**Oil-free scroll vacuum pump: product brief**

**Who and why**
- Laboratories and equipment builders rough out chambers and back turbomolecular pumps. Oil vapour spoils their work.
- They want an air-cooled, dry scroll pump that runs unattended.

**Performance**
- Peak pumping speed: at least 22 m³/h at 50 Hz
- Ultimate pressure: 3 Pa or lower
- Water vapour: 20 g a day without condensing inside
- No oil in the gas path; vacuum grease sealed inside bearings is acceptable
- Housing safe at full vacuum

**Duty and surroundings**
- Continuous, indoors, 5 to 40 °C
- 400 V three-phase; the site supplies switching and overload protection
- Electrical parts to IP44
- Wearing parts in the pumping chamber: 12,000 hours or more, replaced from one side with the lines still connected
- Running hours visible

**Must fit**
- Inlet KF40 and exhaust KF25 to ISO 2861, both on the same side
- Frame holes for M8 bolts, 260 mm across by 240 mm along
- Room: 410 mm long, 360 mm wide, 410 mm high, without hoses and cables
- Mass up to 45 kg, with a lifting point for a hoist

**Business**
- 1,500 pumps a year
- Factory cost: €1,600 or less
- We are a vacuum-equipment maker with a machine shop and bench assembly.
- Tooling must pay for itself within two years' output.
- Fitters build from stock parts, without shims or selected sets.

# The design

**What the brief asks of the pump**

1. **Swept volume.** Internal leakage takes part of the displacement, so I aim for 30 m³/h to deliver 22. A four-pole motor turns at about 1,425 rpm, so 30 m³/h ÷ (1,425 × 60) gives 351 cm³ a turn.

2. **Loads.** The housing carries 1 bar from outside. A 600 W motor at 149 rad/s gives 4.0 N·m. The scrolls run hot and dry, so heat growth and clearances matter more than strength.

**Getting the volume into the room**

3. **Wraps on both faces of one orbiting plate.** The throw is 5 mm, the pitch 18 mm and the channels are 30 mm high. The outer turn has a mean radius of 94.5 mm, so four crescents give 4 × 2π × 94.5 × 5 × 30 = 356 cm³. A one-sided scroll of this diameter needs wraps 60 mm high, which quadruples the root stress and doubles the milling depth. With atmosphere behind its plate it also takes up to π × 114² × 0.1 = 4.1 kN of thrust. With two sides joined by a 12 mm port through the plate, the gas forces cancel and no thrust bearing is needed.

4. **Motor in line behind the head.** The head is 288 mm across and the motor 203 mm. Side by side they need 491 mm against 360 allowed; stacked, 491 against 410. In line, the pump is 372 mm long. A jaw coupling drives the rear fan, which is keyed to the crankshaft.

5. **Every line on the rear scroll.** The inlet, exhaust and flush fittings all sit on the rear housing half. The cover, front fan, front scroll and orbiting scroll then come off forwards with the lines connected. Three jacking threads part the housing joint.

**Orbiting without oil**

6. **Three pin cranks stop rotation.** An Oldham ring is cheaper, but its sliding keys need oil or shed dust into the gas. The cranks have the same 5 mm throw as the shaft and run in sealed, greased ball bearings. The plate runs about 25 K warmer than the housing and grows 23 × 10⁻⁶ × 25 × 120 = 0.07 mm at the cranks. O-rings round the ear bearings give way within 0.125 mm of radial room.

7. **Shaft supported on both sides.** A ball bearing behind locates the shaft, and a needle bearing in front lets it grow. At 80 °C the aluminium seat outgrows the 47 mm ball bearing by about 0.03 mm, so it is pressed in by 0.035 mm. Tolerances of bore and ring can take 0.019 mm of that, so a retainer also clamps it.

8. **Balance in the fans.** The orbiting scroll, about 2.4 kg, and the eccentric, about 0.4 kg, make some 14 kg·mm at 5 mm. Each fan disc carries a weight of about 7 kg·mm opposite the eccentric, so no separate counterweights are needed.

**Sealing dry clearances**

9. **Flanks never meant to touch.** Wraps 3.80 mm thick leave 0.20 mm a side, or 0.17 mm after hard-anodising. The orbiting wrap is cut 0.025 mm small in radius for its growth.

10. **Tips sealed by filled PTFE.** Strips 1.5 mm wide lie in grooves over soft foam, which presses them on the opposite floor with about 20 kPa. Friction is 7.2 m × 1.5 mm × 20 kPa × 0.2 × 0.75 m/s = 32 W. The foam also centres the orbiting scroll, so nobody shims it. Round the hub there is no foam: the seal bottoms after 0.16 mm of float, while the wrap tips still have 0.14 mm.

11. **Exhaust valve.** A spring-loaded poppet closes the exhaust when flow stops. Its 0.5 N preload on a 12 mm seat opens at 0.5 ÷ 113 mm² = 44 mbar. The seat gap and the guide's vents are each about 113 mm², the same as the bore, but the circlip leaves only about 100 mm² of the vents open.

12. **Air flush for water.** With a cap removed, a 1 mm orifice admits at most about 9 l/min of air into closed pockets. At 20 g a day the vapour is only 0.02 l/min. The cap shuts the flush for lowest pressure.

**Carrying heat and weight**

13. **Radial fins and two fans.** Each fan draws air inward between the fins, under a guide plate. The front fan throws it out through cover slots, the rear one through the bracket's windows and over the motor.

14. **Iron bracket on a folded base.** The bell-shaped bracket aligns head and motor. Its hollow pedestal encloses the hour meter's live terminals, which suits IP44. The steel base carries the 260 × 240 mm hole pattern.

**Making 1,500 a year**

- **Three scrolls:** gravity die-cast A356, T6, milled and hard-anodised. A billet for the rear scroll alone weighs π × 144² × 89 mm³ × 2.68 g/cm³ = 15.5 kg, mostly cut to chips, so the cost aim rules it out. High-pressure dies cost more and risk porosity in vacuum walls. The channels are 14.20 mm wide, which admits a 12 mm cutter; fins have 2° of draft.
- **Fans:** gravity die-cast, with drafted blades and through keyways.
- **Bracket:** sand-cast iron with two cores, mostly 6 mm walls and 1.1° of draft. Patterns are cheap, which serves the two-year rule.
- **Crankshaft and pin cranks:** turned and ground, with throws held to ±0.01 mm so that all four agree.
- **Inlet flange:** investment-cast stainless, finished on its seal faces.
- **Outlet fitting, poppet, valve guide and flush parts:** turned from bar; the valve spring is coiled.
- **Base, retainer, guides and plates:** laser-cut, with only the base folded.
- **Tip seals:** cut from PTFE sheet.
- **Fan cover:** injection-moulded in a straight-pull tool, since its 48 slots would be slow to cut one by one.
- **Bought:** motor, coupling, bearings, lip seals, O-rings, foam, hour meter, glands and fasteners.

**Assembly**

1. Weld the nuts to the base, coat it and screw on the bracket.
2. Press the needle bearings and seals into the front and orbiting scrolls. Fit the ear O-rings and the pin cranks' bearings.
3. Fit the rear seal, crankshaft, ball bearing and retainer to the rear scroll, then the three pin cranks.
4. Lay in foam, tip seals and O-rings. Line up the throws and slide on the orbiting scroll.
5. Fit the front scroll on its dowels and tighten six M6 screws crosswise.
6. Add guides, keys, fans and cover.
7. Bolt the head to the bracket through its windows, then the motor and coupling.
8. Fit the ports, valve, flush, eye bolt, meter and wiring. Run in and test.

**Check against the brief**

- **Speed, 22 m³/h:** to be tested. Displacement is 30.4 m³/h, so 72% must be delivered.
- **Ultimate pressure, 3 Pa:** to be tested; the design aims for 1 Pa.
- **Water vapour, 20 g a day:** to be tested.
- **No oil:** to be tested; bearings and shaft seals hold only vacuum grease. The pin-crank bearings do sit on the inlet side, so their seals have to be tested for grease escaping under vacuum.
- **Full vacuum:** to be tested. Wrap root stress at 1 bar is 0.1 × 29.7² × 3 ÷ 3.80² = 18 MPa; housing sag is estimated at 0.045 mm.
- **Continuous duty, 5 to 40 °C:** to be tested at 40 °C.
- **400 V supply:** met by the motor chosen, wound for 230/400 V three-phase and run in star.
- **IP44:** to be tested; live parts are enclosed behind glands.
- **12,000 hours:** to be tested. The foam is squeezed by 0.5 mm, so it can follow no more tip-seal wear than that.
- **Service from one side:** met for tip seals, hub bearings and pin cranks. The main ball bearing and the rear shaft seal need the head off the bracket, the price of putting the drive behind. That seal closes the pumping chamber, so for it the need is missed: will the buyer accept undoing the lines to change it? If not, a crankshaft and seal that come out forwards have to be worked out.
- **Running hours:** met by the meter.
- **Ports and frame holes:** met; KF40 and KF25 on one side, 260 × 240 mm, with M8 bolts passing through the M10 weld nuts.
- **Room:** met at 372 × 327 × 370 mm, including the eye bolt.
- **Mass and lifting:** met at about 38 kg, with an 80 kg eye bolt.
- **Cost, €1,600:** not costed. Cast scrolls, balance weights in the fans and bought drive parts serve it.
- **Tooling payback:** not costed. Gravity dies and sand patterns serve it.
- **No shims or selected sets:** to be tested. Anodising, sag and heat take about half of the 0.32 mm total float, and worst-case tolerances use the rest. On the tighter flank, wraps 3.82 mm thick would leave 0.125 mm cold against a worst-case stack of 0.13 mm, so some sets would touch. Fixed and orbiting wraps are therefore both 3.80 mm thick, which gives 0.17 − 0.025 = 0.145 mm and costs some speed and ultimate pressure. Hot, the orbiting wrap's outer turn, 99 mm in radius, grows 23 × 10⁻⁶ × 25 × 99 = 0.057 mm and leaves the other flank 0.17 + 0.025 − 0.057 = 0.138 mm, so the assumed 25 K must still be checked on a running pump. These margins stay open: the worst set would touch at (0.195 − 0.13) ÷ (23 × 10⁻⁶ × 99) = 28.5 K. If the orbiting scroll runs warmer than the housing by more than that, the wraps must be thinner, although wider gaps leak, and the first batch must be measured.

The model that follows doesn't let the rear shaft seal be changed with the lines connected. I won't release it until the 25 K is checked and the buyer has accepted undoing the lines for that seal.

design.py (build123d, millimetres) builds the pieces and their assembly, and ends with product, the parts list, where each made piece names the folder of its shop programs. Its other words: bodies: what moves as one, the first standing still; joins: how the copies of a body hold; joints: a tree, each at 0 in the pose drawn; after: joints that move first; holds_by: the pair that keeps a setting, or hand, or load; flexible: thin and springy; stops: copies that meet at the end of a range; loops: pins that close a linkage; springs: their two ends; cables: drawn only; order: each copy with the way it comes from, and how far; show: about six seconds of the product at work; comes_out: pulls right out; along: threaded on before the wire is fixed; yearly: how many are made in a year; spec: the ratings, loads, sizes and flows of such a product; harnesses: wires and cables with their ends, holds and runs, cut to length; tolerances: datums, sizes and fits that matter, by piece. Part 1 of 2:

FILE: design.py
"""Oil-free, double-sided scroll vacuum pump: 356 cm3 a turn, 30 m3/h at 1425 rpm.

All but the base is drawn about the shaft: z along it toward the fan cover, y up, z = 0 in the orbiting plate.
"""
import math
from collections import namedtuple

from build123d import *


AXIS_HEIGHT, MID_Y = 214, 99
DRAFT, SAND_DRAFT, LEAD_ANGLE = 2, 1.1, 30

# Wraps are involutes of two points, so half circles
PITCH, THROW, FIXED_R = 18, 5, 36
FLANK_GAP = 0.2  # anodising takes 0.03 of it; profiles, dowels, throw and bearing play take 0.13 at worst
GROWTH = 0.05  # of the orbiting wrap, 25 K warmer than the housing
WRAP_T = PITCH / 2 - THROW - FLANK_GAP
CHANNEL, CHANNEL_R = PITCH - WRAP_T, FIXED_R + PITCH / 2
ORBIT_R = CHANNEL_R - GROWTH / 2
TIP_ANGLE = -110  # where the fixed wrap begins
ORBIT_END, FIXED_END, RUN_IN, MOUTH = 1260, 1620, 45, 60  # degrees along the wrap
FLOOR, BACK, FIN_END, SEAM = 35, 43, 60, 29
PLATE_R, PLATE_T, TIP_GAP = 114, 10, 0.3
TIP = PLATE_T / 2 + TIP_GAP
SEAL_W, SEAL_T, GROOVE_W, SEAL_SHORT = 1.5, 2, 2.1, 6  # a tip seal ends so many degrees short, to grow when warm
LIP_T, LIP_L, LIP_SLANT, LIP_GRIP, LIP_STEP = 0.4, 3, 18, 0.15, 30  # side lips hold it in its groove
FOAM_W, FOAM_T, FOAM_ROOM = 2.3, 2, 1.5  # soft foam, wedged in the groove, presses it on the floor with 20 kPa
SEAL_BED = SEAL_T + FOAM_ROOM
# The gas forces on the two faces cancel, so the orbiting scroll floats. Round the hub its seals have no foam:
# they bottom in their grooves after FLOAT and stop it before a wrap's tip can touch
FLOAT = 0.16
SEAL_T_BAND, HEIGHT_BAND = 0.03, 0.025  # each way: the orbiting seals' sheet; floors, wrap tips and the hub's groove floors
FIXED_SEAL, ORBIT_SEAL, ORBIT_FOAM = (FIXED_R, 2, FIXED_END - 1), (ORBIT_R, -400, ORBIT_END - 1), (ORBIT_R, 0, ORBIT_END - 1)

# Housing
RIM_R, RIM_SCREW_R, RIM_FACE, LIP_TOP, RIM_BACK, RIM_BAND = 144, 135, 46, 52, 8, 7
BODY_R, BODY_BACK, DRUM_R = 133, -16, 117
LAND_R, ROOM_R, ROOM_FLOOR, LOBE_R, RING_OUT = 110.5, 123, -9.5, 15.5, 4.5  # ring room and the housing seal round it
CORD, RING_GROOVE_W, RING_GROOVE_H = 2, 2.7, 1.5
FIN_STEP, FIN_FROM, FRONT_FIN_R, REAR_FIN_R, FRONT_FIN_T, REAR_FIN_T = 10, 70, 126, 127, 4.5, 8.5
FRONT_HUB_R, REAR_HUB_R = 24, 38
PIN_R, PIN_ANGLES, EAR_R = 120, (90, 210, 330), 9.5  # pin cranks
PORT_Y, OUTLET_Z, OUTLET_SEAT, OUTLET_FACE = -36, -46, 124, 163
INLET_Y, INLET_PAD, INLET_FACE, INLET_PLATE, INLET_T, INLET_PITCH, INLET_BORE = 29, 147, 183, 57, 4, 45, 39
NECK_FILLET = 3
INLET_RING_D = 44
FLUSH_ANGLE, FLUSH_R, FLUSH_PORT_R, FLUSH_RING_D, NIPPLE_AT = 26, 137, 65, 8, (123.5, 74, -2.5)
FLUSH_BOSS = [(100, 50), (146, 50), (133, 77), (100, 77)]
FLUSH_BOSS_ENDS, INLET_BACK = (-52, 55), -31
KF40, KF25, KF_RIM, KF_RECESS, KF_ANGLE = (55, 41.2, 44.5), (40, 26.2, 23.5), 3, 2.5, 15  # ISO 2861: outside, recess, tube

# Shaft line
JOURNAL_D, ECCENTRIC_D, ECCENTRIC_END, SEAL_SEAT_D, FAN_SEAT_D, SHAFT_END = 20, 30, 34, 28, 15, 84
FIT_LEAD, JOURNAL_LEAD, SEAL_LEAD = 0.4, 1, 1.25  # on the radius; those under a seal's lip to ISO 6194-1
SHAFT_SEAL_D, FRONT_SEAL_D, SHAFT_SEAL_W = 40, 30, 7
REAR_SEAL_Z, HUB_SEAL_Z, FRONT_SEAL_Z = -36.5, 24.5, 42.5  # the shoulders that the shaft seals are pressed against
FRONT_CUP_L, HUB_CUP_L, CUP_SUNK = 12, 20, 0.5  # a stepped mandrel sets each needle cup clear of its seal
BEARING_Z, FRONT_FAN_Z, KEY_Z = -46, 61, 72
KEY_W, KEY_L, KEY_IN_SHAFT, KEY_IN_HUB = 5, 20, 3, 2.3  # DIN 6885
FAN_R, FAN_HUB, BLADE_H, DISC_T, WEIGHT_R, WEIGHT_T = 85, 25, 14, 4, 39, 7.5
DISC_Z = {1: 16.5, -1: 20}  # front fan, rear fan
COUPLING_R, JAW_R, JAW_H, JAW_HALF, JAW_GAP, HUB_L, MOTOR_SHAFT_D = 27.5, 19, 16, 11, 2, 30, 19  # jaw coupling size 24
JAW, JAW_LEAD, JAW_ROOT = (JAW_R, COUPLING_R, JAW_HALF, 1.5), 1, 1
PIN_D, PIN_L, CRANK_PIN_D, COLLAR_D, COLLAR_T, PIN_BEARING_W = 8, 16, 6, 18, 3.5, 5
SPACER, FAN_WASHER = (13, 15.9, PIN_L - 2 * PIN_BEARING_W), (6.4, 21, 4)  # bore, outside, height
SINK_D = 13.44  # ISO 10642 M6
MAIN_BEARING_D, FRONT_CUP_D, HUB_CUP_D, CASING_BEARING_D, EAR_BEARING_D = 47, 26, 37, 16, 13
CUP_PRESS, RING_PRESS, DOWEL_PRESS = 0.04, 0.035, 0.02  # interference in aluminium, of which the main bearing loses 0.028 at 80 C
NIP = 0.2  # the main bearing stands proud of its hub, so that the retainer clamps it
EAR_PLAY, EAR_CORD, EAR_GROOVE_D, EAR_GROOVE_W, EAR_RINGS = 0.25, 1, 14.65, 1.4, (-2.2, 2.2)  # O-rings round the ear bearings give as the plate grows
SEAT_PRESS, SLIP = 0.006, 0.01  # ball bearings: k5 on their shafts; room where the outer ring slides in
KEEPER_SIZE, KEEPER_T, KEEPER_PITCH = (38, 18), 1, 30
RETAINER_T, DOWEL_L, DOWEL_IN = 3, 16, 10

# Outlet and its valve, from the seat on the housing
OUTLET_STUD, OUTLET_HEX = 12, (24, 7)
VALVE_SEAT, VALVE_LIFT, GUIDE_Z, GUIDE_D, GUIDE_PLAY, GUIDE_T, POPPET_T = 18, 3, 31, 17, 0.06, 3, 3
POPPET_D, FACING_T, NECK_D, BUTTON_D, BUTTON_H = 15, 1, 4, 5.5, 1.5  # a rubber facing is buttoned onto the poppet
VALVE_ROOM_D, VALVE_ROOM, VENT, VENT_CORNER = 19.5, (18.5, 29), (3, 7.4, 50), 1.6  # seat, ring round the poppet and vents each pass 110 mm2
CLIP_Z, CLIP_GROOVE_D, CLIP_GROOVE_W = GUIDE_Z + GUIDE_T, 17.8, 1.2  # DIN 472, 17 x 1
OUTLET_BORES = ((12, -OUTLET_STUD), (16, VALVE_SEAT), (GUIDE_D, GUIDE_Z))
SPRING_D, SPRING_WIRE, SPRING_L = 5.5, 0.35, GUIDE_Z - VALVE_SEAT - POPPET_T
POPPET_STOP = GUIDE_Z - VALVE_SEAT - VALVE_LIFT
POPPET = [(0, -BUTTON_H), (BUTTON_D / 2, -BUTTON_H), (BUTTON_D / 2, 0), (NECK_D / 2, 0), (NECK_D / 2, FACING_T), (POPPET_D / 2, FACING_T),
          (POPPET_D / 2, POPPET_T), (2.25, POPPET_T), (2.25, POPPET_STOP), (1.5, POPPET_STOP), (1.5, 16.2), (1.2, 16.5), (0, 16.5)]

# Air flush
FLUSH_HEX, NIPPLE_HEX, NIPPLE_NECK_D, NIPPLE_STUD, CAP_THREAD, CAP_STUD, CAP_H = 14, (3, 9), 13.5, 12, 8, 8, 14
CAP_BEVEL = [(6.5, CAP_H), (8.5, CAP_H - 1)]

# Fan cover and air guides
COVER_R, COVER_H, COVER_WALL, COVER_DOME, COVER_FLANGE_R, LABEL_R = 115.5, 38, 3, 3, 121, 60
SLOTS, SLOT_FROM, BAR_W, NOTCH_R = 48, 87, 4, 6
GUIDE_SHEET, GUIDE_EYE_R, REAR_GUIDE_R = 1, 62, 91

# Bracket, motor and meter
BELL_R, BELL_FLANGE, BELL_EYE_R, MOUNT_R, PARTING = 120, -68, 93, 102, -70
BELL_BACK, RING_R, RING_Z, MOTOR_Z, REGISTER_D = (113, -106), 96, -135, -146, 160
WINDOW_SIZE, WINDOW_Z = (48, 10.5), (-103.5, -134)
WINDOWS = [a for a in range(-35, 216, 10) if a not in (45, 85, 95, 135)]
LUGS, EYE_Y, EYE_Z = (45, 135, 225, 315), 123, -97
FOOT_X, FOOT_Z, FOOT_HALF, FOOT_T, FOOT_PITCH, PEDESTAL_BACK, WALL = 105, -98, 66, 11, (176, 105), -141, 6
SEAT_H, SEAT_REACH, SEAT_CORNER = 10.5, 8, 4.1  # milled seats of the foot screws
MOTOR_R, MOTOR_SHELL_R, MOTOR_L, MOTOR_SHIELD, MOTOR_EAR, MOTOR_BOLT_R, MOTOR_KEY_TOP = 101.5, 88, 116, 11, 4, 96, 12
SPIGOT_L, LEAD_Z = 8, -225  # the motor's spigot, and where its leads for meter and base leave its underside
BOX_Z, BOX_X, BOX_TILT, BOX_SIZE, BOX_PITCH, LID_T, LID_X = -190, 115, 25, (87, 102), (71, 86), 2.5, 143
LID_BLEND = 3
METER_X, METER_Y, METER_Z, METER_PLATE, METER_SHEET, METER_CUTOUT, METER_PITCH = 102.5, -142, -107, (80, 30), 2, (45, 22), 70
METER_DEPTH, METER_WINDOW, SUPPLY_D = 32, (50, 26), 7

# Base
BASE_L, BASE_W, DECK_W, BASE_H, BASE_T, BASE_BEND, ANCHOR_PITCH = 310, 288, 226, 40, 3, 3, (260, 240)
FOOT_HOLE_D, BASE_CORNER, BASE_SLIT = 9, 8, 0.5
ANCHOR_D, DECK_HOLE_D, EARTH_HOLE_D = 12.5, 10.5, 6  # DIN 929 weld nuts M10, M8 and M4
EARTH_AT, EARTH_NUT_H, LUG_SHEET = (-85, 105), 3.5, 0.8
FOOT_Y = BASE_H - AXIS_HEIGHT

LOCK_M4, LOCK_M6, LOCK_M8 = (4.3, 7, 1.2), (6.4, 9.9, 1.6), (8.4, 12.7, 2)

X, Y, Z = Vector(1, 0, 0), Vector(0, 1, 0), Vector(0, 0, 1)
CUT = Mode.SUBTRACT


def polar(r, angle, z=0):
    return Vector(r, 0, z).rotate(Axis.Z, angle)


def ring_of(r, angles, z=0):
    return [polar(r, a, z) for a in angles]


def corners(a, b):
    return [(i * a / 2, j * b / 2) for i, j in ((1, 1), (-1, 1), (-1, -1), (1, -1))]


def lean(height, angle=DRAFT):
    return height * math.tan(math.radians(angle))


def stepped(z, *steps):
    """The half section of a shaft from its end at z through steps (diameter, shoulder, lead-in)."""
    profile = [(0, z)]
    for d, shoulder, lead in steps:
        profile += [(d / 2 - lead, z), (d / 2, z + math.copysign(2 * lead, shoulder - z)), (d / 2, shoulder)]
        z = shoulder
    return profile + [(0, z)]


SHAFT_ENDS = (stepped(SHAFT_END, (FAN_SEAT_D - 0.02, FRONT_FAN_Z, FIT_LEAD), (JOURNAL_D, ECCENTRIC_END, JOURNAL_LEAD)),
              stepped(-SHAFT_END, (FAN_SEAT_D - 0.02, 1 - FIN_END, FIT_LEAD), (JOURNAL_D + SEAT_PRESS, BEARING_Z, FIT_LEAD),
                      (SEAL_SEAT_D, -ECCENTRIC_END, SEAL_LEAD)))
ECCENTRIC = stepped(ECCENTRIC_END, (ECCENTRIC_D, -ECCENTRIC_END, SEAL_LEAD))
PIN_PROFILE = stepped(-PIN_L, (PIN_D + SEAT_PRESS, 0, FIT_LEAD))[:-1] + [
    (PIN_D / 2 + 1, 0), (PIN_D / 2 + 1, KEEPER_T + 0.5), (COLLAR_D / 2, KEEPER_T + 0.5), (COLLAR_D / 2, COLLAR_T), (0, COLLAR_T)]
EAR_Z = -PLATE_T / 2 - ROOM_FLOOR
CRANK_PROFILE = stepped(EAR_Z + PLATE_T, (CRANK_PIN_D + SEAT_PRESS, EAR_Z, FIT_LEAD))[:-1] + [(3.8, EAR_Z), (3.8, COLLAR_T), (0, COLLAR_T)]
FOOT_SEAT = [(x, FOOT_Y + SEAT_H + 5 + y) for x, y in corners(21, 10)]
DECK_HOLES = [(q, DECK_HOLE_D) for q in corners(*FOOT_PITCH)] + [(EARTH_AT, EARTH_HOLE_D)]

# A set of like holes: their mouths, the way out of them, and how they are finished
Holes = namedtuple("Holes", "name at out d depth how pitch", defaults=("drill", 0))
RIM_ANGLES, DOWEL_ANGLES, JACK_ANGLES, COVER_ANGLES = range(0, 360, 60), (50, 270), (10, 130, 250), range(0, 360, 90)
MOUNT_ANGLES, MOUNT_DOWEL_ANGLES = (55, 125, 215, 325), (90, 280)
GUIDE_ANGLES = (110, 230, 350)  # the last boss keeps fingers out of the air way beside the outlet
FLUSH_OUT, FLUSH_SEAM = polar(1, FLUSH_ANGLE), polar(FLUSH_R, FLUSH_ANGLE, SEAM)


def lead_in(h, width=0.6, **mouth):
    """The cone at the mouth of a set of bores."""
    return h._replace(depth=width / lean(1, LEAD_ANGLE), how="lead", **mouth)


RIM_TAPS = Holes("rim screws", ring_of(RIM_SCREW_R, RIM_ANGLES, SEAM), Z, 6, 13.5, "tap", 1)
RIM_SEATS = Holes("rim screw seats", ring_of(RIM_SCREW_R, RIM_ANGLES, LIP_TOP), Z, 11, LIP_TOP - RIM_FACE + 0.5, "flat")
RIM_HOLES = Holes("rim screws", ring_of(RIM_SCREW_R, RIM_ANGLES, RIM_FACE), Z, 6.6, RIM_FACE - SEAM + 2)
JACK_TAPS = Holes("jacking holes", ring_of(RIM_SCREW_R, JACK_ANGLES, LIP_TOP), Z, 6, LIP_TOP - SEAM + 4, "tap", 1)
REAR_DOWELS = Holes("dowels", ring_of(RIM_SCREW_R, DOWEL_ANGLES, SEAM), Z, 6 - DOWEL_PRESS, DOWEL_IN, "ream")
FRONT_DOWELS = REAR_DOWELS._replace(out=-Z, d=6.02, depth=8)
COVER_TAPS = Holes("cover screws", ring_of(COVER_R, COVER_ANGLES, FIN_END), Z, 5, 10, "tap", 0.8)
FRONT_BORE = Holes("needle bearing seat", [Z * FLOOR], -Z, FRONT_CUP_D - CUP_PRESS, FIN_END - FLOOR + 0.5, "bore")
FRONT_SEAL_BORE = Holes("shaft seal seat", FRONT_BORE.at, -Z, FRONT_SEAL_D, FRONT_SEAL_Z - FLOOR, "bore")
FRONT_CUP_LEAD = lead_in(FRONT_BORE, at=[Z * FIN_END], out=Z)
HUB_BORE = Holes("hub bearing seat", [Z * FLOOR], Z, HUB_CUP_D - CUP_PRESS, 2 * FLOOR, "bore")
HUB_SEAL_BORES = [Holes("shaft seal seat", [way * (FLOOR - TIP_GAP)], way, SHAFT_SEAL_D, FLOOR - TIP_GAP - HUB_SEAL_Z, "bore") for way in (Z, -Z)]
HUB_CUP_LEADS = [lead_in(HUB_BORE, at=[way * HUB_SEAL_Z], out=way) for way in (Z, -Z)]
EAR_BORES = Holes("pin crank bearings", ring_of(PIN_R, PIN_ANGLES, PLATE_T / 2), Z, EAR_BEARING_D + EAR_PLAY, PLATE_T + 1, "ream")
EAR_LEADS = lead_in(EAR_BORES, 0.8, at=ring_of(PIN_R, PIN_ANGLES, -PLATE_T / 2), out=-Z)
CROSS_PORT = Holes("cross port", [Vector(0, PORT_Y, PLATE_T / 2)], Z, 12, PLATE_T + 1)
PIN_BORES = Holes("pin crank bearings", ring_of(PIN_R, PIN_ANGLES, ROOM_FLOOR), Z, CASING_BEARING_D + SLIP, PIN_L, "bore")
PIN_RELIEFS = Holes("pin crank reliefs", PIN_BORES.at, Z, 13, PIN_L + 1.5, "flat")
KEEPER_TAPS = Holes("keeper screws", [polar(PIN_R, a, ROOM_FLOOR) + polar(KEEPER_PITCH / 2, a + s) for a in PIN_ANGLES for s in (90, -90)],
                    Z, 3, 6, "tap", 0.5)
BEARING_BORE = Holes("ball bearing seat", [Z * -FIN_END], -Z, MAIN_BEARING_D - RING_PRESS, FIN_END + BEARING_Z, "bore")
SEAL_BORE = Holes("shaft seal seat", [Z * -FIN_END], -Z, SHAFT_SEAL_D, FIN_END + REAR_SEAL_Z, "bore")
SHAFT_HOLE = Holes("shaft hole", [Z * -FIN_END], -Z, 36, FIN_END - FLOOR + 1, "bore")
REAR_LEADS = lead_in(BEARING_BORE), lead_in(SEAL_BORE, 0.5, at=[Z * BEARING_Z])
RETAINER_TAPS = Holes("retainer screws", ring_of(30, PIN_ANGLES, -FIN_END), -Z, 4, 9, "tap", 0.7)
GUIDE_TAPS = Holes("air guide screws", ring_of(82, GUIDE_ANGLES, -FIN_END), -Z, 4, 10.5, "tap", 0.7)
MOUNT_TAPS = Holes("mount screws", ring_of(MOUNT_R, MOUNT_ANGLES, -FIN_END), -Z, 6, 14, "tap", 1)
MOUNT_HOLES = MOUNT_TAPS._replace(out=Z, d=6.6, depth=10, how="drill")
MOUNT_SEATS = Holes("mount screw seats", ring_of(MOUNT_R, MOUNT_ANGLES, RING_Z), -Z, 11, BELL_FLANGE - RING_Z + 0.5, "flat")
MOUNT_DOWELS = Holes("mount dowels", ring_of(MOUNT_R, MOUNT_DOWEL_ANGLES, -FIN_END), -Z, 6 - DOWEL_PRESS, DOWEL_IN, "ream")
BRACKET_DOWELS = MOUNT_DOWELS._replace(out=Z, d=6.02, depth=9)
PORT = Holes("discharge port", [Vector(0, PORT_Y, -FLOOR)], Z, 11.5, -FLOOR - OUTLET_Z)
OUTLET_WAY = Holes("discharge passage", [Vector(OUTLET_SEAT, PORT_Y, OUTLET_Z)], X, 12, OUTLET_SEAT + 7)
OUTLET_TAP = Holes("outlet thread", OUTLET_WAY.at, X, 18, 15, "tap", 1.5)
OUTLET_SPOT = Holes("outlet seat", [OUTLET_WAY.at[0] + X * 8], X, 30, 8, "flat")
OUTLET_GLAND = Holes("outlet seal", OUTLET_WAY.at, X, 19.1, 3, "flat")
OUTLET_LEAD = lead_in(OUTLET_GLAND, 0.5)
INLET_WAY = Holes("inlet", [Vector(INLET_PAD, INLET_Y, 0)], X, 38, 45, "mill")
INLET_TAPS = Holes("inlet screws", [INLET_WAY.at[0] + Vector(0, *p) for p in corners(INLET_PITCH, INLET_PITCH)], X, 5, 9.5, "tap", 0.8)
INLET_HOLES = Holes("screws", [Vector(p) for p in corners(INLET_PITCH, INLET_PITCH)], -Z, 5.5, INLET_T + 1)
FLUSH_TAP = Holes("flush nipple", [Vector(NIPPLE_AT)], Y, 10, NIPPLE_STUD + 1.5, "tap", 1)
FLUSH_SPOT = Holes("flush nipple seat", [FLUSH_TAP.at[0] + Y * 3], Y, NIPPLE_NECK_D + 1, 3, "flat")
FLUSH_GLAND = Holes("flush nipple seal", FLUSH_TAP.at, Y, 11, 2, "flat")
FLUSH_LEAD = lead_in(FLUSH_GLAND, 0.4)
FRONT_PLUG = Holes("plug", [polar(151.5, FLUSH_ANGLE, 46)], FLUSH_OUT, 10, 9.5, "tap", 1)
REAR_PLUG = FRONT_PLUG._replace(at=[polar(149.5, FLUSH_ANGLE, -BACK)])
FOOT_HOLES = Holes("foot screws", [Vector(x, FOOT_Y, FOOT_Z + z) for x, z in corners(*FOOT_PITCH)], -Y, FOOT_HOLE_D, FOOT_T + 3)
MOTOR_TAPS = Holes("motor bolts", ring_of(MOTOR_BOLT_R, LUGS, MOTOR_Z), -Z, 6, 12, "tap", 1)
REGISTER = Holes("motor register", [Z * MOTOR_Z], -Z, REGISTER_D, RING_Z - MOTOR_Z + 1, "mill")
EYE_TAP = Holes("eye bolt", [Vector(0, EYE_Y, EYE_Z)], Y, 8, 16, "tap", 1.25)
METER_TAPS = Holes("meter plate", [Vector(METER_X, METER_Y, METER_Z + s * METER_PITCH / 2) for s in (1, -1)], X, 3, 7, "tap", 0.5)
SHAFT_TAPS = [Holes("fan screw", [way * SHAFT_END], way, 6, 15, "tap", 1) for way in (Z, -Z)]
GUIDE_BORE = Holes("stem guide", [Z * GUIDE_T], Z, 3.1, GUIDE_T + 1)
NIPPLE_WAYS = [Holes("air way", [Z * -NIPPLE_STUD], -Z, 3, 25, "flat"), Holes("orifice", [Z * (NIPPLE_HEX[1] + CAP_STUD)], Z, 1, 5)]
CAP_TAP = Holes("thread", [Vector()], -Z, CAP_THREAD, CAP_STUD + 1.5, "tap", 1)
CAP_GLAND = Holes("seal", [Vector()], -Z, 11.5, 1.15, "flat")
BOX_FACE = Plane((BOX_X, 0, BOX_Z), x_dir=-Z, z_dir=polar(1, BOX_TILT)).location
LID_TAPS = Holes("lid screws", [(BOX_FACE * Pos(q)).position for q in corners(*BOX_PITCH)], polar(1, BOX_TILT), 5, 9, "drill", 0.8)
GLAND_TAP = Holes("cable gland", [Vector(105, -18, BOX_Z + 2 - BOX_SIZE[0] / 2)], -Z, 16, 12, "drill", 1.5)
STUD_X, STUD_TOP, STUD_STEP, LINE_Y, EARTH = MOTOR_SHELL_R + 2, 100, 16, -2, (-22, 16)
LEAD_TAP = GLAND_TAP._replace(at=[Vector(0, -MOTOR_R, LEAD_Z)], out=-Y)
PEDESTAL_TAP = Holes("cable gland", [Vector(25, -148, PEDESTAL_BACK)], -Z, GLAND_TAP.d, WALL + 3, "tap", GLAND_TAP.pitch)


def flush_ways(plug):
    """From the seam along the boss, in along the rib behind its plug, and through the floor into a closed pocket"""
    mouth, side = plug.at[0], math.copysign(1, plug.at[0].Z)
    return [Holes("flush link", [FLUSH_SEAM], Z * -side, 6, abs(mouth.Z - SEAM) - 2),
            Holes("flush port", [polar(FLUSH_PORT_R, FLUSH_ANGLE, side * FLOOR)], Z * -side, 3, abs(mouth.Z) - FLOOR - 2),
            Holes("plug seat", [mouth + FLUSH_OUT * 3], FLUSH_OUT, 12, 3, "flat"),
            Holes("flush passage", plug.at, FLUSH_OUT, 8.5, mouth.dot(FLUSH_OUT) - FLUSH_PORT_R + 3), plug]


# Features, each added to or cut from the part that is being built

def pilot(h):
    """Size and depth of the drill that goes before a tap or reamer."""
    return {"tap": (h.d - h.pitch, h.depth + 2 * h.pitch), "ream": (round(h.d - 0.2, 1), h.depth + 1)}.get(h.how, (h.d, h.depth))


def drill(*sets):
    add([Solid.make_cone(d / 2 + lean(depth, LEAD_ANGLE), d / 2 - lean(1, LEAD_ANGLE), depth + 1, Plane(p, z_dir=-h.out)) if h.how == "lead"
         else Solid.make_cylinder(d / 2, depth, Plane(p, z_dir=-h.out))
         for h in sets for d, depth in {(h.d, h.depth), pilot(h)} for p in h.at], mode=CUT)


def turned(*profile, arc=360, mode=Mode.ADD):
    with BuildSketch(Plane.XZ) as section:
        Polygon(*profile)
    return revolve(section.sketch, Axis.Z, arc, mode=mode)


def raised(outline, z0, z1, draft=0, mode=Mode.ADD, at=(Location(),)):
    """An outline drawn out from z0 to z1, narrowing by its draft, at one place or several."""
    solid = extrude(outline, abs(z1 - z0), dir=Z, taper=draft, mode=Mode.PRIVATE)
    solid = Pos(0, 0, z0) * (solid if z1 > z0 else solid.mirror(Plane.XY))
    return add([place * solid for place in at], mode=mode)


def around(angles, r=0):
    return [Rot(0, 0, a) * Pos(r, 0) for a in angles]


# Outlines

def disc(r, bore_r=0):
    with BuildSketch() as s:
        Circle(r)
        if bore_r:
            Circle(bore_r, mode=CUT)
    return s.sketch


def rounded(points, r=0):
    with BuildSketch() as s:
        Polygon(*points)
        if r:
            fillet(s.vertices(), r)
    return s.sketch


def hexagon(flats):
    return rounded(ring_of(flats / math.sqrt(3), range(0, 360, 60)))


def rib(r0, r1, t):
    with BuildSketch() as s:
        with Locations(((r0 + r1) / 2, 0)):
            SlotOverall(r1 - r0, t)
    return s.sketch


def sector(r0, r1, half, r=0):
    with BuildSketch() as s:
        Polygon((0, 0), *ring_of(2 * r1, (-half, 0, half)))
        add(Rot(0, 0, 180) * disc(r1, r0), mode=Mode.INTERSECT)
        if r:
            fillet(s.vertices(), r)
    return s.sketch


def on_spiral(r, angle):
    half = math.floor(angle / 180)
    return polar(half % 2 * PITCH / 2, TIP_ANGLE) + polar(r + half * PITCH / 2, TIP_ANGLE - angle)


def spiral(r, start, end, width, hub=False):
    """A band with round ends along the wrap; with a hub, its outer flank goes one turn further in."""
    inner, outer, first = r - width / 2, r + width / 2, start - 360 * hub
    with BuildSketch() as s:
        with BuildLine():
            for flank, a in ((inner, start), (outer, first)):
                stops = [a, *range(180 * (a // 180 + 1), end, 180), end]
                for p, q in zip(stops, stops[1:]):
                    ThreePointArc(*(on_spiral(flank, t) for t in (p, (p + q) / 2, q)))
            TangentArc(on_spiral(inner, start), on_spiral(outer, first), tangent=polar(1, TIP_ANGLE - start + 90))
            TangentArc(on_spiral(inner, end), on_spiral(outer, end), tangent=polar(1, TIP_ANGLE - end - 90))
        make_face()
    return s.sketch


def seal_outline(r, start, end, grow=0):
    """A tip seal lies on its groove's outer wall. Its lips are drawn unbent, LIP_GRIP into the inner wall"""
    t = LIP_T + grow
    lip = Pos((LIP_T - GROOVE_W) / 2 - LIP_GRIP, 0) * Rot(0, 0, LIP_SLANT - 90) * rib(-t / 2, LIP_L + t / 2, t)
    with BuildSketch() as s:
        add(spiral(r + (GROOVE_W - SEAL_W) / 2, start, end - SEAL_SHORT, SEAL_W + grow))
        add([Pos(on_spiral(r, a)) * Rot(0, 0, TIP_ANGLE - a) * lip for a in range(end - 2 * SEAL_SHORT, start + SEAL_SHORT, -LIP_STEP)])
    return s.sketch


def room(grow=0):
    """The ring room with a lobe at each pin crank."""
    half = math.degrees(math.acos((ROOM_R - LOBE_R) / PIN_R))
    with BuildSketch() as s:
        with BuildLine():
            for a in PIN_ANGLES:
                lobe = CenterArc(polar(PIN_R, a), LOBE_R + grow, a - half, 2 * half)
                Line(polar(ROOM_R + grow, a - half), lobe @ 0)
                Line(lobe @ 1, polar(ROOM_R + grow, a + half))
                CenterArc((0, 0), ROOM_R + grow, a + half, 120 - 2 * half)
        make_face()
    return s.sketch


def housing_groove():
    return room(RING_OUT + RING_GROOVE_W / 2) - room(RING_OUT - RING_GROOVE_W / 2)


def ring_groove(bore, x, y):
    return Pos(x, y) * disc(bore / 2 + RING_GROOVE_W, bore / 2)


def orbit_plate(grow=0):
    with BuildSketch() as s:
        Circle(PLATE_R + grow)
        with Locations(ring_of(PIN_R, PIN_ANGLES)):
            Circle(EAR_R + grow)
        fillet([v for v in s.vertices() if abs(v.Y) > 1], 9 - grow)
    return s.sketch


def fins(hub_r, end_r, t, corner, z0, z1, without):
    """Radial cooling fins; every third runs in to the hub."""
    shapes = []
    for start in (hub_r - t, FIN_FROM):
        with BuildPart() as fin:
            raised(rounded(corners(end_r - start, t)), z0, z1, DRAFT, at=[Pos((start + end_r) / 2, 0)])
            fillet(fin.edges().filter_by_position(Axis.Z, z1 - 1, z1 + 1).sort_by(Axis.X)[-1], corner)
            fillet([e for e in fin.edges() if abs(e.center().Z - z0) > 1 and (abs(e.center().Y) > 1 or e.center().X < FIN_FROM + t)], 0.28 * t)
        shapes.append(fin.part)
    add([Rot(0, 0, a) * shapes[a % 30 > 0] for a in range(0, 360, FIN_STEP) if a not in without])


# Made pieces

def front_blank(stock=0):
    """The front scroll's cast outside."""
    seam, end = SEAM - stock, FIN_END + stock
    with BuildPart() as p:
        turned((0, seam), (RIM_R, seam), (RIM_R - stock / 4, SEAM + RIM_BAND), (RIM_R - 1, LIP_TOP), (RIM_R - 4, LIP_TOP), (RIM_R - 4.5, RIM_FACE),
               (ROOM_R - 3, RIM_FACE), (ROOM_R - 14, BACK), (0, BACK))
        fillet(p.edges().group_by(Axis.Z)[-1], 1.2)
        raised(disc(FRONT_HUB_R), BACK, end, DRAFT)
        raised(disc(6), BACK, end, DRAFT, at=around(COVER_ANGLES, COVER_R))
        raised(disc(6), BACK, LIP_TOP, DRAFT, at=around(JACK_ANGLES, RIM_SCREW_R))
        raised(disc(5.5), BACK, LIP_TOP - 2, DRAFT, at=around((90, 270), RIM_SCREW_R))
        raised(rounded(FLUSH_BOSS, 9), seam, FLUSH_BOSS_ENDS[1], DRAFT)
        raised(rounded(corners(76, 22), 3), BACK, FIN_END - 2, DRAFT, at=around([FLUSH_ANGLE], 91))
        fins(FRONT_HUB_R, FRONT_FIN_R, FRONT_FIN_T, 7, BACK, FIN_END - 0.5, without=(20, 30))
    return p.part


def make_front_scroll():
    with BuildPart() as p:
        add(front_blank())
        raised(disc(ROOM_R), SEAM, FLOOR, mode=CUT)
        raised(spiral(FIXED_R, 0, FIXED_END, WRAP_T), TIP, FLOOR)
        raised(spiral(*FIXED_SEAL, GROOVE_W), TIP, PLATE_T / 2 + SEAL_BED, mode=CUT)
        drill(FRONT_BORE, FRONT_SEAL_BORE, lead_in(FRONT_SEAL_BORE), FRONT_CUP_LEAD)
        drill(RIM_SEATS, RIM_HOLES, JACK_TAPS, FRONT_DOWELS, COVER_TAPS, *flush_ways(FRONT_PLUG))
    return p.part


def rear_blank(stock=0):
    """The rear scroll's cast outside."""
    seam, end = SEAM + stock, -FIN_END - stock
    with BuildPart() as p:
        turned((0, seam), (RIM_R, seam), (RIM_R - stock / 4, SEAM - RIM_BAND), (RIM_R - 1, RIM_BACK), (BODY_R + 1, RIM_BACK), (BODY_R, BODY_BACK),
               (DRUM_R + 1, BODY_BACK), (DRUM_R, -BACK), (0, -BACK))
        fillet(p.edges().filter_by(GeomType.CIRCLE).filter_by_position(Axis.Z, BODY_BACK, RIM_BACK), 2)
        raised(disc(REAR_HUB_R), -BACK, end, DRAFT)
        raised(disc(7.5), -BACK, end, DRAFT, at=around(MOUNT_ANGLES + MOUNT_DOWEL_ANGLES, MOUNT_R))
        raised(disc(5.5), -BACK, end, DRAFT, at=[Pos(q.X, q.Y) for q in GUIDE_TAPS.at])
        raised(sector(DRUM_R - 5, RIM_R - 1.5, 11, 10), RIM_BACK + 2, BODY_BACK + 1, DRAFT, at=around(PIN_ANGLES[:2]))
        raised(sector(DRUM_R - 5, RIM_R - 1.5, 25, 10), RIM_BACK + 2, BODY_BACK + 1, DRAFT, at=around([PIN_ANGLES[2] + 14]))
        raised(sector(DRUM_R - 5, REAR_FIN_R - 1, 10, 2), BODY_BACK + 2, BODY_BACK - 5, DRAFT, at=around(PIN_ANGLES))
        raised(disc(12.5), BODY_BACK + 2, -32, DRAFT, at=around(PIN_ANGLES, PIN_R))
        raised(rounded(corners(53, 62), 3), seam, INLET_BACK, DRAFT, at=[Pos(124, INLET_Y)])
        raised(rounded(FLUSH_BOSS, 6), seam, FLUSH_BOSS_ENDS[0], DRAFT)
        raised(rib(FLUSH_PORT_R - 12, RIM_R, 21), BODY_BACK + 2, -54, DRAFT, at=around([FLUSH_ANGLE]))
        raised(rib(-18, OUTLET_SEAT - 4, 21), -BACK, 2 - FIN_END, DRAFT, at=[Pos(0, PORT_Y)])
        raised(rounded(corners(29, 31), 3), BODY_BACK + 2, end, DRAFT, at=[Pos(OUTLET_SEAT - 12, PORT_Y)])
        fins(REAR_HUB_R, REAR_FIN_R, REAR_FIN_T, 4, BODY_BACK, 0.5 - FIN_END, without=(20, 30, 330, 340, 350))
    return p.part


def make_rear_scroll():
    with BuildPart() as p:
        add(rear_blank())
        split(bisect_by=Plane.YZ.offset(INLET_PAD), keep=Keep.BOTTOM)
        raised(room(), ROOM_FLOOR, SEAM, mode=CUT)
        raised(disc(LAND_R), ROOM_FLOOR, -TIP)
        raised(spiral(CHANNEL_R, 0, ORBIT_END + MOUTH, CHANNEL, hub=True), -FLOOR, -TIP, mode=CUT)
        raised(spiral(*FIXED_SEAL, GROOVE_W), -PLATE_T / 2 - SEAL_BED, -TIP, mode=CUT)
        for groove in (housing_groove(), ring_groove(FLUSH_RING_D, FLUSH_SEAM.X, FLUSH_SEAM.Y)):
            raised(groove, SEAM - RING_GROOVE_H, SEAM, mode=CUT)
        with BuildSketch(Plane.YZ.offset(INLET_PAD)):
            add(ring_groove(INLET_RING_D, INLET_Y, 0))
        extrude(amount=-RING_GROOVE_H, mode=CUT)
        raised(disc(REAR_HUB_R), -FIN_END, NIP - FIN_END, mode=CUT)
        drill(SHAFT_HOLE, SEAL_BORE, BEARING_BORE, *REAR_LEADS)
        drill(PIN_RELIEFS, PIN_BORES, KEEPER_TAPS, RIM_TAPS, REAR_DOWELS, RETAINER_TAPS, GUIDE_TAPS, MOUNT_TAPS, MOUNT_DOWELS,
              INLET_WAY, INLET_TAPS, PORT, OUTLET_SPOT, OUTLET_GLAND, OUTLET_TAP, OUTLET_WAY, FLUSH_GLAND, FLUSH_SPOT, FLUSH_TAP, *flush_ways(REAR_PLUG))
        drill(OUTLET_LEAD, FLUSH_LEAD)
    return p.part


def make_orbiting_scroll():
    top = FLOOR - TIP_GAP
    with BuildPart() as p:
        raised(orbit_plate(), -PLATE_T / 2, PLATE_T / 2)
        raised(spiral(ORBIT_R, -RUN_IN, ORBIT_END, WRAP_T, hub=True), -top, top)
        for side in (1, -1):
            for path, bed in ((ORBIT_SEAL, SEAL_T + FLOAT), (ORBIT_FOAM, SEAL_BED)):
                raised(spiral(*path, GROOVE_W), side * (FLOOR - bed), side * top, mode=CUT)
        drill(HUB_BORE, *HUB_SEAL_BORES, *map(lead_in, HUB_SEAL_BORES), *HUB_CUP_LEADS, EAR_BORES, EAR_LEADS, CROSS_PORT)
        for z in EAR_RINGS:
            raised(disc(EAR_GROOVE_D / 2), z - EAR_GROOVE_W / 2, z + EAR_GROOVE_W / 2, mode=CUT, at=around(PIN_ANGLES, PIN_R))
    return p.part


def make_tip_seal(path):
    with BuildPart() as p:
        raised(seal_outline(*path), 0, SEAL_T)
    return p.part


def make_crankshaft():
    with BuildPart() as p:
        for profile in SHAFT_ENDS:
            turned(*profile)
        add(Pos(THROW, 0) * turned(*ECCENTRIC, mode=Mode.PRIVATE))
        with BuildSketch(Plane.YZ.offset(FAN_SEAT_D / 2 - KEY_IN_SHAFT)):
            with Locations((0, KEY_Z), (0, -KEY_Z)):
                SlotOverall(KEY_L, KEY_W, rotation=90)
        extrude(amount=KEY_W, mode=CUT)
        drill(*SHAFT_TAPS)
    return p.part


def make_pin_crank():
    with BuildPart() as p:
        turned(*PIN_PROFILE)
        add(Pos(THROW, 0) * turned(*CRANK_PROFILE, mode=Mode.PRIVATE))
    return p.part


def make_keeper():
    """Holds a pin crank's bearings in the rear scroll"""
    with BuildPart() as p:
        with BuildSketch():
            SlotOverall(*KEEPER_SIZE, rotation=90)
            Circle(CASING_BEARING_D / 2 - 1, mode=CUT)
            with GridLocations(1, KEEPER_PITCH, 1, 2):
                Circle(1.7, mode=CUT)
        extrude(amount=KEEPER_T)
    return p.part


def make_fan_washer():
    bore, outside, height = FAN_WASHER
    with BuildPart() as p:
        turned((bore / 2, 0), (outside / 2, 0), (outside / 2, height), (SINK_D / 2, height), (bore / 2, height - (SINK_D - bore) / 2))
    return p.part


def make_ring(bore, outside, height):
    with BuildPart() as p:
        raised(disc(outside / 2, bore / 2), 0, height)
    return p.part


def fan_blank(hand, stock=0):
    """Disc, twelve swept blades and the balance weight opposite the keyway"""
    face = DISC_Z[hand]
    back = face + DISC_T
    with BuildPart() as p:
        turned((0, -stock), (13, -stock), (13.5, 8), (16, 11), (17, face), (FAN_R - 0.2, face), (FAN_R, back), (0, back))
        with BuildSketch(mode=Mode.PRIVATE) as blade:
            SlotArc(Edge.make_three_point_arc(polar(41, 0), polar(62, -18 * hand), polar(82, -28 * hand)), 4)
        raised(blade.sketch, face, face - BLADE_H, DRAFT, at=around(range(0, 360, 30)))
        raised(sector(WEIGHT_R, FAN_R - 0.5, 88, 3), back, back + WEIGHT_T, DRAFT, at=around([180]))
        raised(disc(COUPLING_R + 2), back, FAN_HUB, DRAFT)
    return p.part


def keyed_bore(d, key_w, key_h, height):
    raised(disc(d / 2), 0, height, mode=CUT)
    raised(rounded(corners(d / 2, key_w)), 0, height, mode=CUT, at=[Pos(d / 4 + key_h, 0)])


def make_fan(hand):
    """The front fan (hand 1), or the rear fan (hand -1) with the milled jaws of a size 24 coupling."""
    with BuildPart() as p:
        add(fan_blank(hand))
        if hand < 0:
            raised(sector(*JAW), FAN_HUB, FAN_HUB + JAW_H, at=around(COVER_ANGLES))
            chamfer(p.edges().group_by(Axis.Z)[-1], JAW_LEAD)
            fillet([e for w in p.faces().filter_by_position(Axis.Z, FAN_HUB - 0.1, FAN_HUB + 0.1)[0].inner_wires() for e in w.edges()], JAW_ROOT)
        keyed_bore(FAN_SEAT_D, KEY_W, KEY_IN_HUB, FAN_HUB)
    return p.part


def cover_form(inset):
    """The fan cover's outside, or with an inset its inside."""
    r, top = COVER_R - inset, COVER_H - inset
    with BuildPart() as p:
        turned((0, 0), (r + 1, 0), (r, top - COVER_DOME), (LABEL_R + 1, top - 1), (LABEL_R, top), (0, top))
        raised(disc(NOTCH_R + 1 + inset), COVER_H, 0, 1.5, CUT, around(COVER_ANGLES, COVER_R))
    return p.part


def cover_slots():
    """The mould's steel that stands in the slots."""
    half = math.radians(180 / SLOTS)
    edge = [(r, r * math.tan(half) - BAR_W / 2 + 0.3) for r in (SLOT_FROM, COVER_R - COVER_WALL)]
    low = COVER_H - COVER_DOME - COVER_WALL - 1
    with BuildPart() as p:
        raised(rounded([(r, -w) for r, w in edge] + edge[::-1], 1), COVER_H, low, 3, at=around([(k + 0.5) * 360 / SLOTS for k in range(SLOTS)]))
        raised(disc(NOTCH_R + COVER_WALL + 1.5), low, COVER_H, 3, CUT, around(COVER_ANGLES, COVER_R))
    return p.part


def cover_outside():
    with BuildPart() as p:
        add(cover_form(0))
        raised(disc(COVER_FLANGE_R), 0, COVER_WALL, DRAFT)
        raised(disc(2.8), COVER_WALL, 0, 1, CUT, around(COVER_ANGLES, COVER_R))
        add(cover_slots(), mode=CUT)
    return p.part


def make_fan_cover():
    with BuildPart() as p:
        add(cover_outside())
        add(cover_form(COVER_WALL), mode=CUT)
    return p.part


def screwed_ring(r, bore_r, thickness, screws):
    with BuildPart() as p:
        with BuildSketch():
            add(disc(r, bore_r))
            with Locations([(q.X, q.Y) for q in screws.at]):
                Circle(screws.d / 2 + 0.25, mode=CUT)
        extrude(amount=thickness)
    return p.part


def make_air_guide(r, screws):
    return screwed_ring(r, GUIDE_EYE_R, GUIDE_SHEET, screws)


def make_retainer():
    return screwed_ring(REAR_HUB_R - 1, SEAL_BORE.d / 2, RETAINER_T, RETAINER_TAPS)


def kf_profile(size, face, bore):
    """An ISO 2861 flange, from its tube over the rim to the floor of its recess."""
    outside, recess, tube = (d / 2 for d in size)
    return [(tube, face - KF_RIM - lean(outside - tube, KF_ANGLE)), (outside, face - KF_RIM), (outside, face),
            (recess, face), (recess, face - KF_RECESS), (bore / 2, face - KF_RECESS)]


def make_inlet_flange():
    with BuildPart() as p:
        raised(rounded(corners(INLET_PLATE, INLET_PLATE), 4), 0, INLET_T)
        turned((INLET_BORE / 2, INLET_T), (KF40[2] / 2, INLET_T), *kf_profile(KF40, INLET_FACE - INLET_PAD, INLET_BORE))
        fillet(p.edges().filter_by(GeomType.CIRCLE).filter_by_position(Axis.Z, 1, INLET_T + 1).sort_by(SortBy.RADIUS)[-1], NECK_FILLET)
        raised(disc(INLET_BORE / 2), 0, INLET_T, mode=CUT)
        drill(INLET_HOLES)
    return p.part


def stud(d, pitch, length):
    """A thread below z = 0, from its chamfered tip to the relief in which its O-ring lies."""
    r, root = d / 2, d / 2 - 2 * pitch / 3
    return [(root, -length), (r, r - root - length), (r, -2 * pitch), (root, -2 * pitch), (root, 0)]


def make_outlet_fitting():
    with BuildPart() as p:
        turned((0, -OUTLET_STUD), *stud(OUTLET_TAP.d, OUTLET_TAP.pitch, OUTLET_STUD), (KF25[2] / 2, 0), *kf_profile(KF25, OUTLET_FACE - OUTLET_SEAT, 0))
        raised(hexagon(OUTLET_HEX[0]), 0, OUTLET_HEX[1])
        for d, z in OUTLET_BORES:
            raised(disc(d / 2), z, OUTLET_FACE - OUTLET_SEAT, mode=CUT)
        raised(disc(VALVE_ROOM_D / 2), *VALVE_ROOM, mode=CUT)
        raised(disc(CLIP_GROOVE_D / 2), CLIP_Z, CLIP_Z + CLIP_GROOVE_W, mode=CUT)
    return p.part


def make_poppet():
    with BuildPart() as p:
        turned(*POPPET)
    return p.part


def make_valve_guide():
    with BuildPart() as p:
        raised(disc(GUIDE_D / 2 - GUIDE_PLAY / 2), 0, GUIDE_T)
        chamfer(p.edges().group_by(Axis.Z)[0], 0.3)
        raised(sector(*VENT, VENT_CORNER), 0, GUIDE_T, mode=CUT, at=around(PIN_ANGLES))
        drill(GUIDE_BORE)
    return p.part


def make_flush_nipple():
    neck, top = NIPPLE_HEX
    with BuildPart() as p:
        turned((0, -NIPPLE_STUD), *stud(FLUSH_TAP.d, 1, NIPPLE_STUD), (NIPPLE_NECK_D / 2, 0), (NIPPLE_NECK_D / 2, top),
               *[(r, top - z) for r, z in stud(CAP_THREAD, 1, CAP_STUD)[::-1]], (0, top + CAP_STUD))
        raised(hexagon(FLUSH_HEX), neck, top)
        drill(*NIPPLE_WAYS)
    return p.part


def make_flush_cap():
    with BuildPart() as p:
        raised(hexagon(FLUSH_HEX), 0, CAP_H)
        turned(*CAP_BEVEL, (FLUSH_HEX, CAP_H), mode=CUT)
        drill(CAP_TAP, CAP_GLAND)
    return p.part


def bell_room():
    with BuildPart() as p:
        turned((0, -FIN_END), (BELL_EYE_R, -FIN_END), (BELL_EYE_R, BELL_FLANGE), (BELL_R - WALL, BELL_FLANGE), (BELL_BACK[0] - 5, BELL_BACK[1] + 2),
               (RING_R - 6, RING_Z + 2), (REGISTER_D / 2 - 3, RING_Z), (0, RING_Z))
        fillet(p.edges().filter_by(GeomType.CIRCLE).sort_by(SortBy.RADIUS)[-1], 3)
    return p.part


def pedestal_form(inset):
    """The pedestal's outside, or with an inset its hollow."""
    x, top = FOOT_X - inset, -45 - 7 * inset
    front, back = FOOT_Z + FOOT_HALF, FOOT_Z - FOOT_HALF
    with BuildPart() as p:
        with BuildSketch(Plane.YZ):
            Polygon((FOOT_Y, front), (FOOT_Y, back + inset), (FOOT_Y + FOOT_T, back + inset), (-45, BELL_BACK[1] + inset),
                    (-45, PARTING), (-66, PARTING), (FOOT_Y + FOOT_T, front))
        extrude(amount=x, both=True)
        with BuildSketch(Plane.XZ.offset(-top)):
            side = [(x - lean(abs(z - PARTING), SAND_DRAFT), z) for z in (back, PARTING, front)]
            Polygon(*side, *[(-u, z) for u, z in side[::-1]])
        extrude(amount=AXIS_HEIGHT, mode=Mode.INTERSECT)
    return p.part


def bell_form():
    with BuildPart() as p:
        turned((0, -FIN_END), (BELL_R - 0.3, -FIN_END), (BELL_R, PARTING), BELL_BACK, (RING_R, RING_Z), (RING_R - 0.5, MOTOR_Z), (0, MOTOR_Z))
        fillet(p.edges().filter_by_position(Axis.Z, BELL_BACK[1] - 1, BELL_BACK[1] + 1), 10)
    return p.part


def pedestal_room():
    with BuildPart() as p:
        add(pedestal_form(WALL))
        split(bisect_by=Plane.XY.offset(PARTING - WALL), keep=Keep.BOTTOM)
        split(bisect_by=Plane.XY.offset(PEDESTAL_BACK + WALL))
        add(bell_form(), mode=CUT)
    return p.part


def bracket_blank():
    """The bracket's cast outside: bell, motor lugs, eye boss and pedestal."""
    with BuildPart() as p:
        add(pedestal_form(0))
        for z0, z1, inset in ((FOOT_Z + FOOT_HALF, PARTING, 5), (FOOT_Z - FOOT_HALF, PEDESTAL_BACK, 6)):
            raised(rounded(corners(2 * (FOOT_X - inset), 200), 4), z0, z1, SAND_DRAFT, CUT, [Pos(0, FOOT_Y + FOOT_T + 100)])
        add(bell_form())
        with BuildPart(mode=Mode.PRIVATE) as lug:
            for z, r, w in ((BELL_BACK[1] + 2, BELL_BACK[0] - 0.5, 19), (MOTOR_Z, MOTOR_R + 2, 17)):
                with BuildSketch(Plane.XY.offset(z)):
                    RectangleRounded(r, w, 2, align=(Align.MIN, Align.CENTER))
            loft()
        add([place * lug.part for place in around(LUGS)])
        for z in (-FIN_END, EYE_Z - 12):
            raised(rounded(corners(22, 40), 2), PARTING, z, SAND_DRAFT, at=[Pos(0, EYE_Y - 17)])
    return p.part


def windows():
    with BuildPart() as p:
        raised(rounded(corners(*WINDOW_SIZE), 3), *WINDOW_Z, SAND_DRAFT, at=around(WINDOWS, MOUNT_R + 5))
    return p.part


def make_bracket():
    with BuildPart() as p:
        add(bracket_blank())
        split(bisect_by=Plane.XZ.offset(-EYE_Y))
        for hollow in (bell_room(), pedestal_room(), windows()):
            add(hollow, mode=CUT)
        with BuildSketch(Plane.YZ.offset(METER_X)):
            with Locations((METER_Y, METER_Z)):
                RectangleRounded(METER_PLATE[1] + 1, METER_PLATE[0] + 1, 5.5)
        extrude(amount=5, mode=CUT)
        with BuildSketch(Plane.YZ.offset(METER_X)):
            with Locations((METER_Y, METER_Z)):
                RectangleRounded(*METER_WINDOW[::-1], 5.5)
        extrude(amount=-WALL - 1, mode=CUT)
        for q in FOOT_HOLES.at:
            way = math.copysign(1, q.Z - FOOT_Z)
            raised(rounded(FOOT_SEAT, SEAT_CORNER), q.Z - way * SEAT_REACH, FOOT_Z + way * FOOT_HALF, mode=CUT, at=[Pos(q.X, 0)])
        drill(REGISTER, MOTOR_TAPS, MOUNT_HOLES, MOUNT_SEATS, BRACKET_DOWELS, FOOT_HOLES, EYE_TAP, METER_TAPS, PEDESTAL_TAP)
    return p.part


def make_meter_plate():
    with BuildPart() as p:
        with BuildSketch():
            RectangleRounded(*METER_PLATE, 5)
            RectangleRounded(*METER_CUTOUT, 0.5, mode=CUT)  # DIN 43700 panel cut-out
            with GridLocations(METER_PITCH, 1, 2, 1):
                Circle(1.7, mode=CUT)
        extrude(amount=METER_SHEET)
    return p.part


def folded(*points):
    """The section of the base's sheet along its middle line."""
    with BuildSketch() as s:
        with BuildLine() as line:
            FilletPolyline(*points, radius=BASE_BEND + BASE_T / 2)
        start = line.wire() @ 0
        across = Z.cross(line.wire() % 0) * BASE_T / 2
        sweep(Edge.make_line(start - across, start + across), line.wire())
    return s.sketch


def make_base():
    outer, half, end, m = BASE_BEND + BASE_T, DECK_W / 2, BASE_L / 2, BASE_T / 2
    with BuildPart() as p:
        with BuildSketch(Plane.XZ):
            add(folded((-BASE_W / 2, m), (m - half, m), (m - half, BASE_H - m), (half - m, BASE_H - m), (half - m, m), (BASE_W / 2, m)))
        extrude(amount=end - BASE_T - BASE_SLIT, both=True)
        fillet([e for e in p.edges().filter_by(Axis.Z) if abs(e.center().X) > half + outer], BASE_CORNER)
        with Locations((0, end, BASE_H), (0, -end, BASE_H)):  # corner reliefs
            Box(BASE_W, 2 * outer + 1, 2 * outer + 1, mode=CUT)
        with BuildSketch(Plane.YZ):
            add(folded((m - end, BASE_SLIT), (m - end, BASE_H - m), (end - m, BASE_H - m), (end - m, BASE_SLIT)))
        extrude(amount=half - outer - 0.5, both=True)
        raised(rounded(corners(DECK_W, BASE_T)), BASE_SLIT, BASE_H - outer - 0.5, at=[Pos(0, s * (end - m)) for s in (1, -1)])
        raised(disc(ANCHOR_D / 2), 0, BASE_T, mode=CUT, at=[Pos(q) for q in corners(*ANCHOR_PITCH)])  # M8 anchors pass through the nuts
        for q, d in DECK_HOLES:
            raised(disc(d / 2), 0, BASE_H, mode=CUT, at=[Pos(q)])
    return p.part


# Bought pieces

def make_cap_screw(d, length):
    head, key = {4: (7, 3), 5: (8.5, 4), 6: (10, 5), 8: (13, 6)}[d]
    with BuildPart() as p:
        turned((0, -length), (d / 2 - 0.5, -length), (d / 2, 0.5 - length), (d / 2, 0), (head / 2, 0), (head / 2, 0.9 * d), (head / 2 - d / 10, d), (0, d))
        raised(hexagon(key), 0.45 * d, d, mode=CUT)
    return p.part

def make_sunk_screw(d, length):
    with BuildPart() as p:
        turned((0, -length), (d / 2 - 0.6, -length), (d / 2, 0.6 - length), (d / 2, (d - SINK_D) / 2), (SINK_D / 2, 0), (0, 0))
        raised(hexagon(4), -2.6, 0, mode=CUT)
    return p.part


def make_pan_screw(d, length):
    head, height = {3: (5.6, 2.4), 4: (8, 3.1), 5: (9.5, 3.7)}[d]
    with BuildPart() as p:
        turned((0, -length), (d / 2 - 0.4, -length), (d / 2, 0.4 - length), (d / 2, 0), (head / 2, 0), (head / 2, height), (0, height))
        fillet(p.edges().group_by(Axis.Z)[-1], 0.6 * height)
        raised(rounded(corners(0.9 * d, d / 5)), height / 2, height, mode=CUT, at=around((0, 90)))
    return p.part


def make_grub(d, length, key):
    with BuildPart() as p:
        raised(disc(d / 2), 0, -length)
        chamfer(p.edges().filter_by(GeomType.CIRCLE), 0.6)
        raised(hexagon(key), 0, -0.8 * key, mode=CUT)
    return p.part


def make_weld_nut(d, flats, height):
    with BuildPart() as p:
        raised(hexagon(flats), 0, height)
        turned((d / 2, 0), (flats, 0), (flats / 2 - 0.5, height), (d / 2, height), mode=Mode.INTERSECT)
    return p.part


def make_eye_bolt():
    with BuildPart() as p:
        turned((0, -15), (3.3, -15), (4, -14.3), (4, 0), (8, 0), (7.5, 5), (2, 6), (0, 6))
        with Locations(Location((0, 0, 17), (90, 0, 0))):
            Torus(13.15, 3.15)
    return p.part


def make_dowel():
    with BuildPart() as p:
        raised(disc(3), 0, DOWEL_L)
        chamfer(p.edges().filter_by(GeomType.CIRCLE), 0.6)
    return p.part


def make_key():
    with BuildPart() as p:
        raised(rib(-KEY_L / 2, KEY_L / 2, KEY_W), 0, KEY_W)
        chamfer(p.edges().group_by(Axis.Z)[0] + p.edges().group_by(Axis.Z)[-1], 0.3)
    return p.part


def make_needle_cup(bore, outside, length):
    with BuildPart() as p:
        raised(disc(outside / 2, bore / 2 + 0.4), 0, length)
        raised(disc(outside / 2 - 1), 1, length - 1, mode=CUT)
    return p.part


def make_needles(bore, outside, length, count):
    d = (outside - bore) / 2 - 1
    with BuildPart() as p:
        raised(disc(bore / 2 + 0.75 * d, bore / 2 + 0.3 * d), 1.1, length - 1.1)
        raised(disc(d / 2 - 0.01), 1.7, length - 1.7, at=around([k * 360 / count for k in range(count)], (bore + d) / 2))
    return p.part
